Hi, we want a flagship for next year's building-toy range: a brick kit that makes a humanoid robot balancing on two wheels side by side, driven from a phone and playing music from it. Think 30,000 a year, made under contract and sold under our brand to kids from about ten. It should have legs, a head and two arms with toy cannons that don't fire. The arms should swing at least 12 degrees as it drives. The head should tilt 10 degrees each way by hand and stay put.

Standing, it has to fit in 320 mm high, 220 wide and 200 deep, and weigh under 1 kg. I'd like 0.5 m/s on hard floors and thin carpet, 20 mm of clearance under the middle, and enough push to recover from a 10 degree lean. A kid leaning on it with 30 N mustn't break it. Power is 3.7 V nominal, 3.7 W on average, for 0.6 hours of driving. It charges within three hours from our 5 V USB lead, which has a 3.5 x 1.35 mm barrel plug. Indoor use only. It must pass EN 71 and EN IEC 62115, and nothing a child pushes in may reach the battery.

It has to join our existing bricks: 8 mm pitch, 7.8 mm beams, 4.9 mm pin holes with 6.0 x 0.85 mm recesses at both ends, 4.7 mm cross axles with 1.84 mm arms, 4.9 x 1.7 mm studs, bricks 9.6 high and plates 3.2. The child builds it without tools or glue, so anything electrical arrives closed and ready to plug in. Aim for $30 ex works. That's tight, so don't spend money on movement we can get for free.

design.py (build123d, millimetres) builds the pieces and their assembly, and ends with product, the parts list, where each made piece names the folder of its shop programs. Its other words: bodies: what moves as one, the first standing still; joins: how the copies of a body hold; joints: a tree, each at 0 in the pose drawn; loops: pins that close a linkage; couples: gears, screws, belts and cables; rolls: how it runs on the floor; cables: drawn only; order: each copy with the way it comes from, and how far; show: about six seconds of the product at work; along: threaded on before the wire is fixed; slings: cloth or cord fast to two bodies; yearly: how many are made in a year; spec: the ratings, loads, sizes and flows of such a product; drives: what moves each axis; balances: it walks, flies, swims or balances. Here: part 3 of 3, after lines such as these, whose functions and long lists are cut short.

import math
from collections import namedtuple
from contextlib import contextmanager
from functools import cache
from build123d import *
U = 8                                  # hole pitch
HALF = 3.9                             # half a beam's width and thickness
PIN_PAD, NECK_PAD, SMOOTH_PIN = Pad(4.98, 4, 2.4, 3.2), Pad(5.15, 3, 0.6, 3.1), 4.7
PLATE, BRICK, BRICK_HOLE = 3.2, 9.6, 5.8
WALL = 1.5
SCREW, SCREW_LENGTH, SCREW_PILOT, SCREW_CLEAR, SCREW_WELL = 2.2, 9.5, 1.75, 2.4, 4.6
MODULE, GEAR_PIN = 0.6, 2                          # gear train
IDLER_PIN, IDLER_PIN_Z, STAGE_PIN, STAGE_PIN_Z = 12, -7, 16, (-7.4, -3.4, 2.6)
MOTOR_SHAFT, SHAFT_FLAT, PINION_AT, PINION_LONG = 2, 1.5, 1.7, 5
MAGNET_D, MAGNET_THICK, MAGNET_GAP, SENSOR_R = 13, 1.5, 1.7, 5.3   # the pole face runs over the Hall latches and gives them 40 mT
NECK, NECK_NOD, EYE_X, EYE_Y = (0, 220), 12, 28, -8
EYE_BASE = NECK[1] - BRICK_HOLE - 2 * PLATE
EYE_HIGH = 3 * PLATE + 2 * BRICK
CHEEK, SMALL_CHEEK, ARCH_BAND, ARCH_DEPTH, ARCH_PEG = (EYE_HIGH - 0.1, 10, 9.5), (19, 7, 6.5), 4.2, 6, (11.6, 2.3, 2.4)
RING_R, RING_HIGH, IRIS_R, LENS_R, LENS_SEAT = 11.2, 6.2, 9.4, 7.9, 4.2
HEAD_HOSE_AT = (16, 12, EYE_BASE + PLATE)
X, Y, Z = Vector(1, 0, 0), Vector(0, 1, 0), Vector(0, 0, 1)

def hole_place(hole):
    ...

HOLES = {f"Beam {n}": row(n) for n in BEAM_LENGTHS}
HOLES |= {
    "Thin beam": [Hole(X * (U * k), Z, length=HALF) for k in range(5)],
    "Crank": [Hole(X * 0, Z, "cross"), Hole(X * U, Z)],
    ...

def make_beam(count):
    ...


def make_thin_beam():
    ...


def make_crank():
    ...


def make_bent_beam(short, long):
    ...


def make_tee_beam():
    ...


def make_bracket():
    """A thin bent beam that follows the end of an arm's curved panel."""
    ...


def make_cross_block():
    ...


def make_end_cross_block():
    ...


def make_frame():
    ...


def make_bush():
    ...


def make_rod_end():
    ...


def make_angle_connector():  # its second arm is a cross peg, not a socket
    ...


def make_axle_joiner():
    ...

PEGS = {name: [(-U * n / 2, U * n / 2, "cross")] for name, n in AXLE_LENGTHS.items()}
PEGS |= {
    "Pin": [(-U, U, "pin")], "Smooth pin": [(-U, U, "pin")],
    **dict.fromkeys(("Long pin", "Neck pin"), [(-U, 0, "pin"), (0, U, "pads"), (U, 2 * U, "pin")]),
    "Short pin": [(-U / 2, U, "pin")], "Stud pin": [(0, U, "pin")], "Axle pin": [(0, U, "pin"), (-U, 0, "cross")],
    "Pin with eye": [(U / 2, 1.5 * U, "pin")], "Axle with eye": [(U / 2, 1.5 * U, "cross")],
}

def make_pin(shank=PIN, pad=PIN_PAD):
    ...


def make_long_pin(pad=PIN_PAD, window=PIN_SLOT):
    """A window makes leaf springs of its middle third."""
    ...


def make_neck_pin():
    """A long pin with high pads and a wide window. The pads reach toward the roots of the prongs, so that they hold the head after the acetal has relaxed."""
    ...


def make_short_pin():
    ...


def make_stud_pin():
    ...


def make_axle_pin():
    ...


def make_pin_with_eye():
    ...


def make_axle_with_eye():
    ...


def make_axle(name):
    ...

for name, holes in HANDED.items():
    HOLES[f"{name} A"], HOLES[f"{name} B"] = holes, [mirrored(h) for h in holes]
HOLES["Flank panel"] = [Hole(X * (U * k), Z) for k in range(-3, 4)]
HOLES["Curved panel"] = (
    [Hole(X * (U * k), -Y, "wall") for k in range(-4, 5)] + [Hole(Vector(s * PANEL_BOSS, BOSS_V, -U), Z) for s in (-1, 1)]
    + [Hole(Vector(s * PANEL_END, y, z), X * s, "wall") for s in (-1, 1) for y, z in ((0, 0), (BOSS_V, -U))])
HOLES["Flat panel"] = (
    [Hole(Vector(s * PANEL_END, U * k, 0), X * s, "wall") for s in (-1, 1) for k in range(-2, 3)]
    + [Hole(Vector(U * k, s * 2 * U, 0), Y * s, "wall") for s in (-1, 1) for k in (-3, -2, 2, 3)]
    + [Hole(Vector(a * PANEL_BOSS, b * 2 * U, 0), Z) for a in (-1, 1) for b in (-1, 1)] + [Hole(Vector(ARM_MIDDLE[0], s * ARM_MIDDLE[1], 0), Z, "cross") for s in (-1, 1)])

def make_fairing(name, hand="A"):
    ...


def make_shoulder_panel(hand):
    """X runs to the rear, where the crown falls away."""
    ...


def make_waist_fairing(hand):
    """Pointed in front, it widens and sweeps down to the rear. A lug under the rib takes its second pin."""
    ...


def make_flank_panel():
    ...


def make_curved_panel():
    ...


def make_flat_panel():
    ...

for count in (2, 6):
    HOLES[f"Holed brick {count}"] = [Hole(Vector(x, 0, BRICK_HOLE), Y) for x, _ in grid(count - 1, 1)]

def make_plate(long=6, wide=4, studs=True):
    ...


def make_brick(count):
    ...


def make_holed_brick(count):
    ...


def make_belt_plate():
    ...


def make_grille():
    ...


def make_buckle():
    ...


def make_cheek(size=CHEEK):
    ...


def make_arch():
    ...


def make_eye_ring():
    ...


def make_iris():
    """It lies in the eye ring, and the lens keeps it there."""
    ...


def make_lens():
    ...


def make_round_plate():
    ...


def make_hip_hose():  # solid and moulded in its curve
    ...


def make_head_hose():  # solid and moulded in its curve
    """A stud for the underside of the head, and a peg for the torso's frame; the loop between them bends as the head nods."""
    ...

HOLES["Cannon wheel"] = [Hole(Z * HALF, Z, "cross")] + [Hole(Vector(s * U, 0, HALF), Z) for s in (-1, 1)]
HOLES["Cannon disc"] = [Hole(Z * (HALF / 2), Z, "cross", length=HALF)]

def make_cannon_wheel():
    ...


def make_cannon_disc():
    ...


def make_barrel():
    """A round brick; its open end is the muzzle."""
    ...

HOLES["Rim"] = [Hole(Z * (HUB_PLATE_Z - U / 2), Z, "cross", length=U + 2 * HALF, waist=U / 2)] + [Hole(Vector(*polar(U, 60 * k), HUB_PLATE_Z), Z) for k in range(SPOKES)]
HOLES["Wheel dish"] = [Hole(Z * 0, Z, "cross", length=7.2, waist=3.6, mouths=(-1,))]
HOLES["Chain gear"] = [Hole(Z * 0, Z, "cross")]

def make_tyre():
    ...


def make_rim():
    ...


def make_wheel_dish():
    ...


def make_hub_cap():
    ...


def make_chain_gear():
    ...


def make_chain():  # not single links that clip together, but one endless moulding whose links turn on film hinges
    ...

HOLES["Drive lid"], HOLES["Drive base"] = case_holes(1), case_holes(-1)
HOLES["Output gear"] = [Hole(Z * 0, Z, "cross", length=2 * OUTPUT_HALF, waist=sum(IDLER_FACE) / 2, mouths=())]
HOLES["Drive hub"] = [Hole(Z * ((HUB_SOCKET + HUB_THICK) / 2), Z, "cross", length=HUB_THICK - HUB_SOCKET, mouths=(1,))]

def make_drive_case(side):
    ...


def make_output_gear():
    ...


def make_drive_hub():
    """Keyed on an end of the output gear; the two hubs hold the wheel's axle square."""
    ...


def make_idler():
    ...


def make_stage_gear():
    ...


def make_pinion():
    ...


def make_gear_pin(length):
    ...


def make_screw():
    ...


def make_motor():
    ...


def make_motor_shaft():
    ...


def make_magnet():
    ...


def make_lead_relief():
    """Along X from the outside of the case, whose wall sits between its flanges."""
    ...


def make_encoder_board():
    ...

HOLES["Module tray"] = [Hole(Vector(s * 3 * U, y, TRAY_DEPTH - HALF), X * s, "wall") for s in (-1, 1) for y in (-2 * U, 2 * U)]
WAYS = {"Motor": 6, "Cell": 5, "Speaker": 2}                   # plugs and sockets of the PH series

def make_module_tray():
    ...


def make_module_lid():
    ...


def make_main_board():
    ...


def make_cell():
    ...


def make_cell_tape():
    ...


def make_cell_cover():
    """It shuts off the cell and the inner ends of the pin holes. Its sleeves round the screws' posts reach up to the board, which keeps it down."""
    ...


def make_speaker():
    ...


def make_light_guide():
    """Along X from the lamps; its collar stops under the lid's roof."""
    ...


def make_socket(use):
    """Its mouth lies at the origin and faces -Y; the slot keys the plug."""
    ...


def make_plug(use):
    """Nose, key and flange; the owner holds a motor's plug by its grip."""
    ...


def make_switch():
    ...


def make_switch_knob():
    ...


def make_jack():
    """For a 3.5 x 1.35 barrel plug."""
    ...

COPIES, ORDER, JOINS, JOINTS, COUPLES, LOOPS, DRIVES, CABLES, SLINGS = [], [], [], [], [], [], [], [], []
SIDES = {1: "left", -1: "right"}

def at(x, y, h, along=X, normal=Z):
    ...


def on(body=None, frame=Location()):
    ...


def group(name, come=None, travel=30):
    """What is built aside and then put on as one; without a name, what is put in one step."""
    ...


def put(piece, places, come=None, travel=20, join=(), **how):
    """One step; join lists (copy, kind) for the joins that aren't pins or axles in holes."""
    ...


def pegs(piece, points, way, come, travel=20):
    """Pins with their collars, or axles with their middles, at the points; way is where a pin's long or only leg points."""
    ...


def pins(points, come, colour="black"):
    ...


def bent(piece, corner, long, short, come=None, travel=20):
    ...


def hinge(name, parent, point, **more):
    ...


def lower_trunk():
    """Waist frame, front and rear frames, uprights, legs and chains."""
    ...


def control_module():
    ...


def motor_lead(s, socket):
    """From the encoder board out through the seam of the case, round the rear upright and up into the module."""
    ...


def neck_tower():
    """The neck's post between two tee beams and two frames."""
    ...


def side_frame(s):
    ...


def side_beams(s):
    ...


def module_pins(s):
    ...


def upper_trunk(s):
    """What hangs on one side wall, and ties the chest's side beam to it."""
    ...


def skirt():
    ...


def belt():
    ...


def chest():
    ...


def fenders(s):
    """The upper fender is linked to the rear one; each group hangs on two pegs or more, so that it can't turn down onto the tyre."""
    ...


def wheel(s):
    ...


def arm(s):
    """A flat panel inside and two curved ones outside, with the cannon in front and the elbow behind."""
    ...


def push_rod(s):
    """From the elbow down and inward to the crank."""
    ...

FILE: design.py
def eye_box(s):
    """Two plates, two courses of bricks and a tile, with the cheek outside and the eye in front."""
    out, x, wall = X * s, s * EYE_X, 12
    inner, lower, upper = x - s * wall, EYE_BASE + 2 * PLATE, EYE_BASE + 2 * PLATE + BRICK
    with group(f"{SIDES[s]} eye", out):
        chin = put("Short plate slate", at(x, EYE_Y - 1.5 * U, EYE_BASE))
        floor = put("Plate grey", at(x, EYE_Y, EYE_BASE + PLATE, Y, Z), Z, join=[(chin, "press")])
        stack = lambda piece, place, below: put(piece, place, Z, join=[(below, "press")])
        front, top = [], []
        for y in (-20, 20):
            low = stack("Holed brick 2 grey", at(x, EYE_Y + y, lower), floor)
            top.append(stack("Holed brick 2 grey", at(x, EYE_Y + y, upper), low))
            front = front or [low, top[0]]
        low = stack("Holed brick 6 grey", at(x + s * wall, EYE_Y, lower, Y), floor)
        top.append(stack("Brick 6 grey", at(x + s * wall, EYE_Y, upper, Y), low))
        low = stack("Holed brick 6 slate", at(inner, EYE_Y, lower, Y), floor)
        top += [stack("Brick 2 white", at(inner, EYE_Y + y, upper, Y), low) for y in (-2 * U, 2 * U)]
        for k, colour in enumerate(("grey", "grey", "red")):
            low = stack(f"Small plate {colour}", at(inner, EYE_Y, upper + k * PLATE, Y), low)
        put("Tile white", at(x, EYE_Y, EYE_BASE + EYE_HIGH - PLATE, Y, Z), Z, join=[(b, "press") for b in (*top, low)])
        cheeks = []
        for y in range(-24, 9, U):
            stud = pegs("Stud pin grey", [(x + s * 16, y, NECK[1])], -out, out, 10)[0]
            piece, h = ("Cheek white", EYE_BASE + EYE_HIGH / 2) if y < 0 else ("Small cheek white", NECK[1])
            cheeks.append(put(piece, at(x + s * 16, y, h, Z, out), out, join=[(stud, "press")]))
        put("Arch red", at(x + s * 16, -24 - HALF, EYE_BASE + EYE_HIGH / 2, -Z * s, -Y), -Y, join=[(cheeks[0], "press")])
        with on(frame=at(x, EYE_Y - 20 - HALF, NECK[1] + BRICK / 2, Z, -Y)):
            ring = put("Eye ring grey", at(0, 0, 0), Z, join=[(b, "press") for b in front])
            put("Iris red", at(0, 0, WALL), Z)
            put("Lens ruby", at(0, 0, LENS_SEAT), Z, join=[(ring, "press")])
    return floor


def head():
    """Set by hand: the neck pin is tight in the post, and its prongs press into the fork. The fork's front spacer ends the nod at the post."""
    y, h = NECK
    pivot = pegs("Neck pin blue", [(-4, y, h)], X, -X)[0]
    with on("neck"):
        fork = bent("Bent beam 2x4 black", (U, y - U, h), Y, -Z, X)
        pegs("Long pin blue", [(4, y + 2 * U, h)], -X, -X, 10)
        pegs("Long pin blue", [(12, y - U, h)], -X, X)
        put("Beam 1 blue", at(0, y + 2 * U, h, Y, X), -X)
        put("Beam 1 slate", at(0, y - U, h, Y, X), -X)
        bent("Bent beam 2x4 black", (-U, y - U, h), Y, -Z, -X)
        pins([(-12, y - U, h)], -X, "blue")
        floors = {}
        for s in SIDES:
            pins([(s * 12, y + U, h)], X * s, "blue")
            floors[s] = eye_box(s)
    hinge("neck", "trunk", (0, y, h), range=[-NECK_NOD, NECK_NOD], holds_by=[pivot, fork])
    x, y, h = HEAD_HOSE_AT
    for s in SIDES:
        hose = put("Head hose grey", at(s * x, y, h, -Z, X), Y, 10, join=[(NECK_FRAMES[s], "press"), (floors[s], "press")])
        SLINGS.append([hose, "trunk", "neck"])


lower_trunk()
side_frame(1)  # the torso grows from its left wall, so that each group is pushed onto pins and stays there
NECK_FRAMES = neck_tower()
side_frame(-1)
side_beams(1)
module_pins(1)
SOCKETS = control_module()
module_pins(-1)
side_beams(-1)
for s in SIDES:
    upper_trunk(s)
for s, socket in zip(SIDES, SOCKETS):
    motor_lead(s, socket)
belt()
skirt()
chest()
TYRES = {}
for s in SIDES:
    fenders(s)
    TYRES[s] = wheel(s)
    push_rod(s)
    arm(s)
head()


def shape_of(piece):
    return piece.rpartition(" ")[0]


def fitted():
    """Every lip that snaps into a pin hole, and every axle or middle of a long pin that is pressed into its hole."""
    holes = [(c, Plane(c.place * hole_place(h)), h) for c in COPIES for h in HOLES.get(shape_of(c.piece), [])]
    holes = [(c, tuple(p.origin), tuple(p.z_dir), h.kind) for c, p, h in holes]
    dot = lambda a, b: sum(u * v for u, v in zip(a, b))
    for peg in COPIES:
        plane = Plane(peg.place)
        origin, way = tuple(plane.origin), tuple(plane.x_dir)
        for start, end, kind in PEGS.get(shape_of(peg.piece), []):
            for other, centre, axis, takes in holes:
                offset = [c - o for c, o in zip(centre, origin)]
                along = dot(offset, way)
                if (takes == "cross") == (kind == "cross") and other.body == peg.body and start < along < end and dot(offset, offset) - along**2 < 0.05 and abs(dot(axis, way)) > 0.99:
                    yield [peg.name, other.name, "snap" if kind == "pin" else "press"]


def copies(piece, shape):
    return [c.place * shape for c in COPIES if c.piece == piece]


if __name__ == "__main__":
    assembly = Compound(children=[
        *copies("Angle connector grey", make_angle_connector()),  # Angle connector grey
        *copies("Arch red", make_arch()),  # Arch red
        *copies("Axle 2 black", make_axle("Axle 2")),  # Axle 2 black
        *copies("Axle 3 black", make_axle("Axle 3")),  # Axle 3 black
        *copies("Axle 3 red", make_axle("Axle 3")),  # Axle 3 red
        *copies("Axle 4 black", make_axle("Axle 4")),  # Axle 4 black
        *copies("Axle 4 grey", make_axle("Axle 4")),  # Axle 4 grey
        *copies("Axle 6 black", make_axle("Axle 6")),  # Axle 6 black
        *copies("Axle 11 black", make_axle("Axle 11")),  # Axle 11 black
        *copies("Axle joiner grey", make_axle_joiner()),  # Axle joiner grey
        *copies("Axle pin blue", make_axle_pin()),  # Axle pin blue
        *copies("Axle with eye black", make_axle_with_eye()),  # Axle with eye black
        *copies("Axle with eye grey", make_axle_with_eye()),  # Axle with eye grey
        *copies("Barrel ruby", make_barrel()),  # Barrel ruby
        *copies("Beam 1 black", make_beam(1)),  # Beam 1 black
        *copies("Beam 1 blue", make_beam(1)),  # Beam 1 blue
        *copies("Beam 1 slate", make_beam(1)),  # Beam 1 slate
        *copies("Beam 2 black", make_beam(2)),  # Beam 2 black
        *copies("Beam 2 red", make_beam(2)),  # Beam 2 red
        *copies("Beam 3 white", make_beam(3)),  # Beam 3 white
        *copies("Beam 4 black", make_beam(4)),  # Beam 4 black
        *copies("Beam 4 white", make_beam(4)),  # Beam 4 white
        *copies("Beam 5 black", make_beam(5)),  # Beam 5 black
        *copies("Beam 5 white", make_beam(5)),  # Beam 5 white
        *copies("Beam 7 black", make_beam(7)),  # Beam 7 black
        *copies("Beam 9 white", make_beam(9)),  # Beam 9 white
        *copies("Beam 11 black", make_beam(11)),  # Beam 11 black
        *copies("Beam 11 red", make_beam(11)),  # Beam 11 red
        *copies("Beam 11 white", make_beam(11)),  # Beam 11 white
        *copies("Beam 13 black", make_beam(13)),  # Beam 13 black
        *copies("Belt plate black", make_belt_plate()),  # Belt plate black
        *copies("Bent beam 2x4 black", make_bent_beam(2, 4)),  # Bent beam 2x4 black
        *copies("Bent beam 2x4 grey", make_bent_beam(2, 4)),  # Bent beam 2x4 grey
        *copies("Bent beam 2x4 white", make_bent_beam(2, 4)),  # Bent beam 2x4 white
        *copies("Bent beam 3x5 black", make_bent_beam(3, 5)),  # Bent beam 3x5 black
        *copies("Bracket black", make_bracket()),  # Bracket black
        *copies("Brick 2 white", make_brick(2)),  # Brick 2 white
        *copies("Brick 6 grey", make_brick(6)),  # Brick 6 grey
        *copies("Buckle black", make_buckle()),  # Buckle black
        *copies("Bush black", make_bush()),  # Bush black
        *copies("Cannon disc slate", make_cannon_disc()),  # Cannon disc slate
        *copies("Cannon wheel black", make_cannon_wheel()),  # Cannon wheel black
        *copies("Cell cover slate", make_cell_cover()),  # Cell cover slate
        *copies("Cell", make_cell()),  # Cell
        *copies("Cell plug", make_plug("Cell")),  # Cell plug
        *copies("Cell socket", make_socket("Cell")),  # Cell socket
        *copies("Cell tape", make_cell_tape()),  # Cell tape
        *copies("Chain", make_chain()),  # Chain
        *copies("Chain gear black", make_chain_gear()),  # Chain gear black
        *copies("Charging jack", make_jack()),  # Charging jack
        *copies("Cheek white", make_cheek()),  # Cheek white
        *copies("Crank axle grey", make_axle("Crank axle")),  # Crank axle grey
        *copies("Crank black", make_crank()),  # Crank black
        *copies("Cross block black", make_cross_block()),  # Cross block black

        *copies("Curved panel white", make_curved_panel()),  # Curved panel white
        *copies("Drive base slate", make_drive_case(-1)),  # Drive base slate
        *copies("Drive hub red", make_drive_hub()),  # Drive hub red
        *copies("Drive lid slate", make_drive_case(1)),  # Drive lid slate
        *copies("Encoder board", make_encoder_board()),  # Encoder board
        *copies("Encoder magnet", make_magnet()),  # Encoder magnet
        *copies("End cross block black", make_end_cross_block()),  # End cross block black
        *copies("Eye ring grey", make_eye_ring()),  # Eye ring grey
        *copies("Flank panel white", make_flank_panel()),  # Flank panel white
        *copies("Flat panel black", make_flat_panel()),  # Flat panel black
        *copies("Frame black", make_frame()),  # Frame black
        *copies("Grille black", make_grille()),  # Grille black
        *copies("Head hose grey", make_head_hose()),  # Head hose grey
        *copies("Hip hose grey", make_hip_hose()),  # Hip hose grey
        *copies("Holed brick 2 grey", make_holed_brick(2)),  # Holed brick 2 grey
        *copies("Holed brick 6 grey", make_holed_brick(6)),  # Holed brick 6 grey
        *copies("Holed brick 6 slate", make_holed_brick(6)),  # Holed brick 6 slate
        *copies("Hub cap red", make_hub_cap()),  # Hub cap red
        *copies("Idler cream", make_idler()),  # Idler cream
        *copies("Idler pin", make_gear_pin(IDLER_PIN)),  # Idler pin
        *copies("Iris red", make_iris()),  # Iris red
        *copies("Lead relief", make_lead_relief()),  # Lead relief
        *copies("Lens ruby", make_lens()),  # Lens ruby
        *copies("Light guide clear", make_light_guide()),  # Light guide clear
        *copies("Long fairing A white", make_fairing("Long fairing", "A")),  # Long fairing A white
        *copies("Long fairing B white", make_fairing("Long fairing", "B")),  # Long fairing B white
        *copies("Long fender A white", make_fairing("Long fender", "A")),  # Long fender A white
        *copies("Long fender B white", make_fairing("Long fender", "B")),  # Long fender B white
        *copies("Long pin blue", make_long_pin()),  # Long pin blue
        *copies("Main board", make_main_board()),  # Main board
        *copies("Module lid slate", make_module_lid()),  # Module lid slate
        *copies("Module tray slate", make_module_tray()),  # Module tray slate
        *copies("Motor", make_motor()),  # Motor
        *copies("Motor plug", make_plug("Motor")),  # Motor plug
        *copies("Motor shaft", make_motor_shaft()),  # Motor shaft
        *copies("Motor socket", make_socket("Motor")),  # Motor socket
        *copies("Neck pin blue", make_neck_pin()),  # Neck pin blue
        *copies("Output gear natural", make_output_gear()),  # Output gear natural
        *copies("Pin black", make_pin()),  # Pin black
        *copies("Pin blue", make_pin()),  # Pin blue
        *copies("Pin grey", make_pin()),  # Pin grey
        *copies("Pin with eye black", make_pin_with_eye()),  # Pin with eye black
        *copies("Pinion cream", make_pinion()),  # Pinion cream
        *copies("Plate grey", make_plate()),  # Plate grey
        *copies("Rim black", make_rim()),  # Rim black
        *copies("Rod end grey", make_rod_end()),  # Rod end grey
        *copies("Round plate black", make_round_plate()),  # Round plate black
        *copies("Screw", make_screw()),  # Screw
        *copies("Short fairing A white", make_fairing("Short fairing", "A")),  # Short fairing A white
        *copies("Short fairing B white", make_fairing("Short fairing", "B")),  # Short fairing B white
        *copies("Short fender A white", make_fairing("Short fender", "A")),  # Short fender A white
        *copies("Short fender B white", make_fairing("Short fender", "B")),  # Short fender B white
        *copies("Short pin black", make_short_pin()),  # Short pin black
        *copies("Short pin grey", make_short_pin()),  # Short pin grey
        *copies("Short plate slate", make_plate(4, 3)),  # Short plate slate
        *copies("Shoulder panel A white", make_shoulder_panel("A")),  # Shoulder panel A white
        *copies("Shoulder panel B white", make_shoulder_panel("B")),  # Shoulder panel B white
        *copies("Small cheek white", make_cheek(SMALL_CHEEK)),  # Small cheek white
        *copies("Small plate grey", make_plate(2, 1)),  # Small plate grey
        *copies("Small plate red", make_plate(2, 1)),  # Small plate red
        *copies("Smooth pin grey", make_pin(SMOOTH_PIN, pad=None)),  # Smooth pin grey
        *copies("Speaker", make_speaker()),  # Speaker
        *copies("Speaker plug", make_plug("Speaker")),  # Speaker plug
        *copies("Speaker socket", make_socket("Speaker")),  # Speaker socket
        *copies("Stage gear natural", make_stage_gear()),  # Stage gear natural
        *copies("Stage pin", make_gear_pin(STAGE_PIN)),  # Stage pin
        *copies("Stud pin blue", make_stud_pin()),  # Stud pin blue
        *copies("Stud pin grey", make_stud_pin()),  # Stud pin grey
        *copies("Switch", make_switch()),  # Switch
        *copies("Switch knob", make_switch_knob()),  # Switch knob
        *copies("Tee beam black", make_tee_beam()),  # Tee beam black
        *copies("Thin beam black", make_thin_beam()),  # Thin beam black
        *copies("Tile white", make_plate(studs=False)),  # Tile white
        *copies("Tyre black", make_tyre()),  # Tyre black
        *copies("Waist fairing A white", make_waist_fairing("A")),  # Waist fairing A white
        *copies("Waist fairing B white", make_waist_fairing("B")),  # Waist fairing B white
        *copies("Wheel dish white", make_wheel_dish()),  # Wheel dish white
    ])

FINISHES = {"white": "#f4f4f2 plastic", "black": "#1c1c1f plastic", "grey": "#a6a8ab plastic", "slate": "#55575b plastic", "red": "#d8161c plastic",
            "blue": "#1d3fb0 plastic", "clear": "clear", "natural": "#ecebe4 plastic", "cream": "#e6dcbc plastic",
            "ruby": "#cf2a32 plastic"}  # a clear red
MATERIALS = {shape: "acetal (POM)" for shape in [*PEGS, "Angle connector", "Chain gear", "Output gear", "Idler", "Stage gear"]}
MATERIALS |= {"Axle 11": "PARA-GF50", "Pinion": "PA6", "Lens": "PC", "Light guide": "PC", "Barrel": "PC", "Tyre": "rubber NR", "Hip hose": "TPE", "Head hose": "TPE"}
MOTOR = "brushed DC motor 130, 3.7 V, 8200 rpm, 1.9 A stalled, double shaft with a flat"
SWITCH = "right-angle slide switch SK12, 6 V 0.5 A"
OTHER_PIECES = {
    "Main board": {"folder": "main_board", "material": "FR4", "finish": "green plastic"},
    "Encoder board": {"folder": "encoder_board", "material": "FR4", "finish": "green plastic"},
    "Chain": {"folder": "chain", "material": "TPU", "finish": FINISHES["black"]},
    "Screw": {"bought": f"TAPPING {SCREW}x{SCREW_LENGTH}"},
    "Lead relief": {"bought": "strain relief, moulded onto its 3 mm lead", "finish": "black rubber", "material": "TPE", "grams": 0.1},
    "Idler pin": {"bought": f"ISO2338 {GEAR_PIN}x{IDLER_PIN}"},
    "Stage pin": {"bought": f"ISO2338 {GEAR_PIN}x{STAGE_PIN}"},
    "Motor": {"bought": MOTOR, "finish": "zinc steel", "material": "steel", "grams": 17},
    "Motor shaft": {"bought": MOTOR, "finish": "steel", "material": "steel", "grams": 0.9},
    "Encoder magnet": {"bought": f"ring magnet {MAGNET_D} x {MOTOR_SHAFT} x {MAGNET_THICK}, bonded ferrite, 6 poles on its face", "finish": "dark grey plastic", "material": "ferrite", "grams": 0.7},
    "Cell": {"bought": "lithium polymer cell 503445, 3.7 V 750 mAh 8C, with protection circuit and thermistor", "finish": "aluminium", "material": "aluminium", "grams": 17},
    "Cell tape": {"bought": "double-sided foam tape 28 x 39", "finish": "white foam", "material": "foam", "grams": 0.2},
    "Speaker": {"bought": "speaker 36 mm, 8 ohm 2 W", "finish": "black plastic", "material": "steel", "grams": 16},
    **{f"{use} {part}": {"bought": f"keyed {part} PH 2.0, {ways} ways, 2 A", "finish": "white plastic", "material": "PA6", "grams": round(0.08 * ways, 1)}
       for use, ways in WAYS.items() for part in ("socket", "plug")},
    "Motor plug": {"bought": f"keyed plug PH 2.0, {WAYS['Motor']} ways, 2 A, with a grip moulded onto its lead", "finish": "black plastic", "material": "PA6", "grams": 1},
    "Charging jack": {"bought": "barrel socket 3.5 x 1.35, 5 V 1 A", "finish": "black plastic", "material": "PA6", "grams": 0.6},
    "Switch": {"bought": SWITCH, "finish": "zinc steel", "material": "steel", "grams": 0.4},
    "Switch knob": {"bought": SWITCH, "finish": "black plastic", "material": "PA6", "grams": 0.05},
}


def described(piece):
    shape, _, colour = piece.rpartition(" ")
    finish = "black rubber" if shape == "Tyre" else FINISHES.get(colour)
    springy = {"flexible": True} if shape in ("Smooth pin", "Neck pin") else {}  # their thin prongs spring into the eyes that turn on them
    return OTHER_PIECES.get(piece) or {"folder": shape.lower().replace(" ", "_"), "material": MATERIALS.get(shape, "ABS"), "finish": finish, **springy}


product = {
    "name": "Self-balancing two-wheeled brick robot",
    "yearly": 30000,
    "pieces": {c.piece: described(c.piece) for c in COPIES},
    "bodies": {body: [c.name for c in COPIES if c.body == body] for body in dict.fromkeys(c.body for c in COPIES)},
    "joins": JOINS + list(fitted()),
    "joints": JOINTS,
    "couples": COUPLES,
    "loops": LOOPS,
    "slings": SLINGS,
    "drives": DRIVES,
    "balances": True,
    "rolls": {"along": [0, -1, 0], "wheels": [[f"{side} wheel", TYRES[s]] for s, side in SIDES.items()]},
    # Rails: the cell gives 3.7 V, 6 A at most, through its protection and a five-wire lead (two a pole, and the thermistor) to a 4 A fuse.
    #   The slide switch gates a transistor, which feeds the motor rail: 1 A in the mean, 2.7 A at 3.2 V with both motors stalled.
    #   A step-up stage and a regulator on that rail give 3.3 V, 0.5 A to the processor and radio, the inertial sensor and the encoders.
    #   The charging jack gives 5 V, 0.5 A through a PTC, a diode against reversed plugs and a switch that opens above 6.2 V
    #   to the charger, which watches the thermistor, and to the regulator.
    # Each motor has a bridge of four 5 A MOSFETs, whose gate drive makes its own dead time, two cores of its six-core lead and a
    #   0.75 A PTC on its own tags; the other four cores carry 3.3 V, earth and the two Hall channels of its encoder to the processor.
    #   The speaker has a third such bridge, worked in class D, and a two-wire lead.
    # The switch is the stop: it cuts the motor rail. The processor cuts the drive on a stall, a fall or while charging. There are no brakes.
    "cables": CABLES,
    "spec": {"grams": 830, "volts": 3.7, "watts": 3.7, "run_hours": 0.6},
    "order": ORDER,
    "show": [{"move": {"roll": 300}, "seconds": 2}, {"move": {"neck": 11}, "seconds": 1}, {"move": {"roll": 0, "neck": 0}, "seconds": 3}],
}
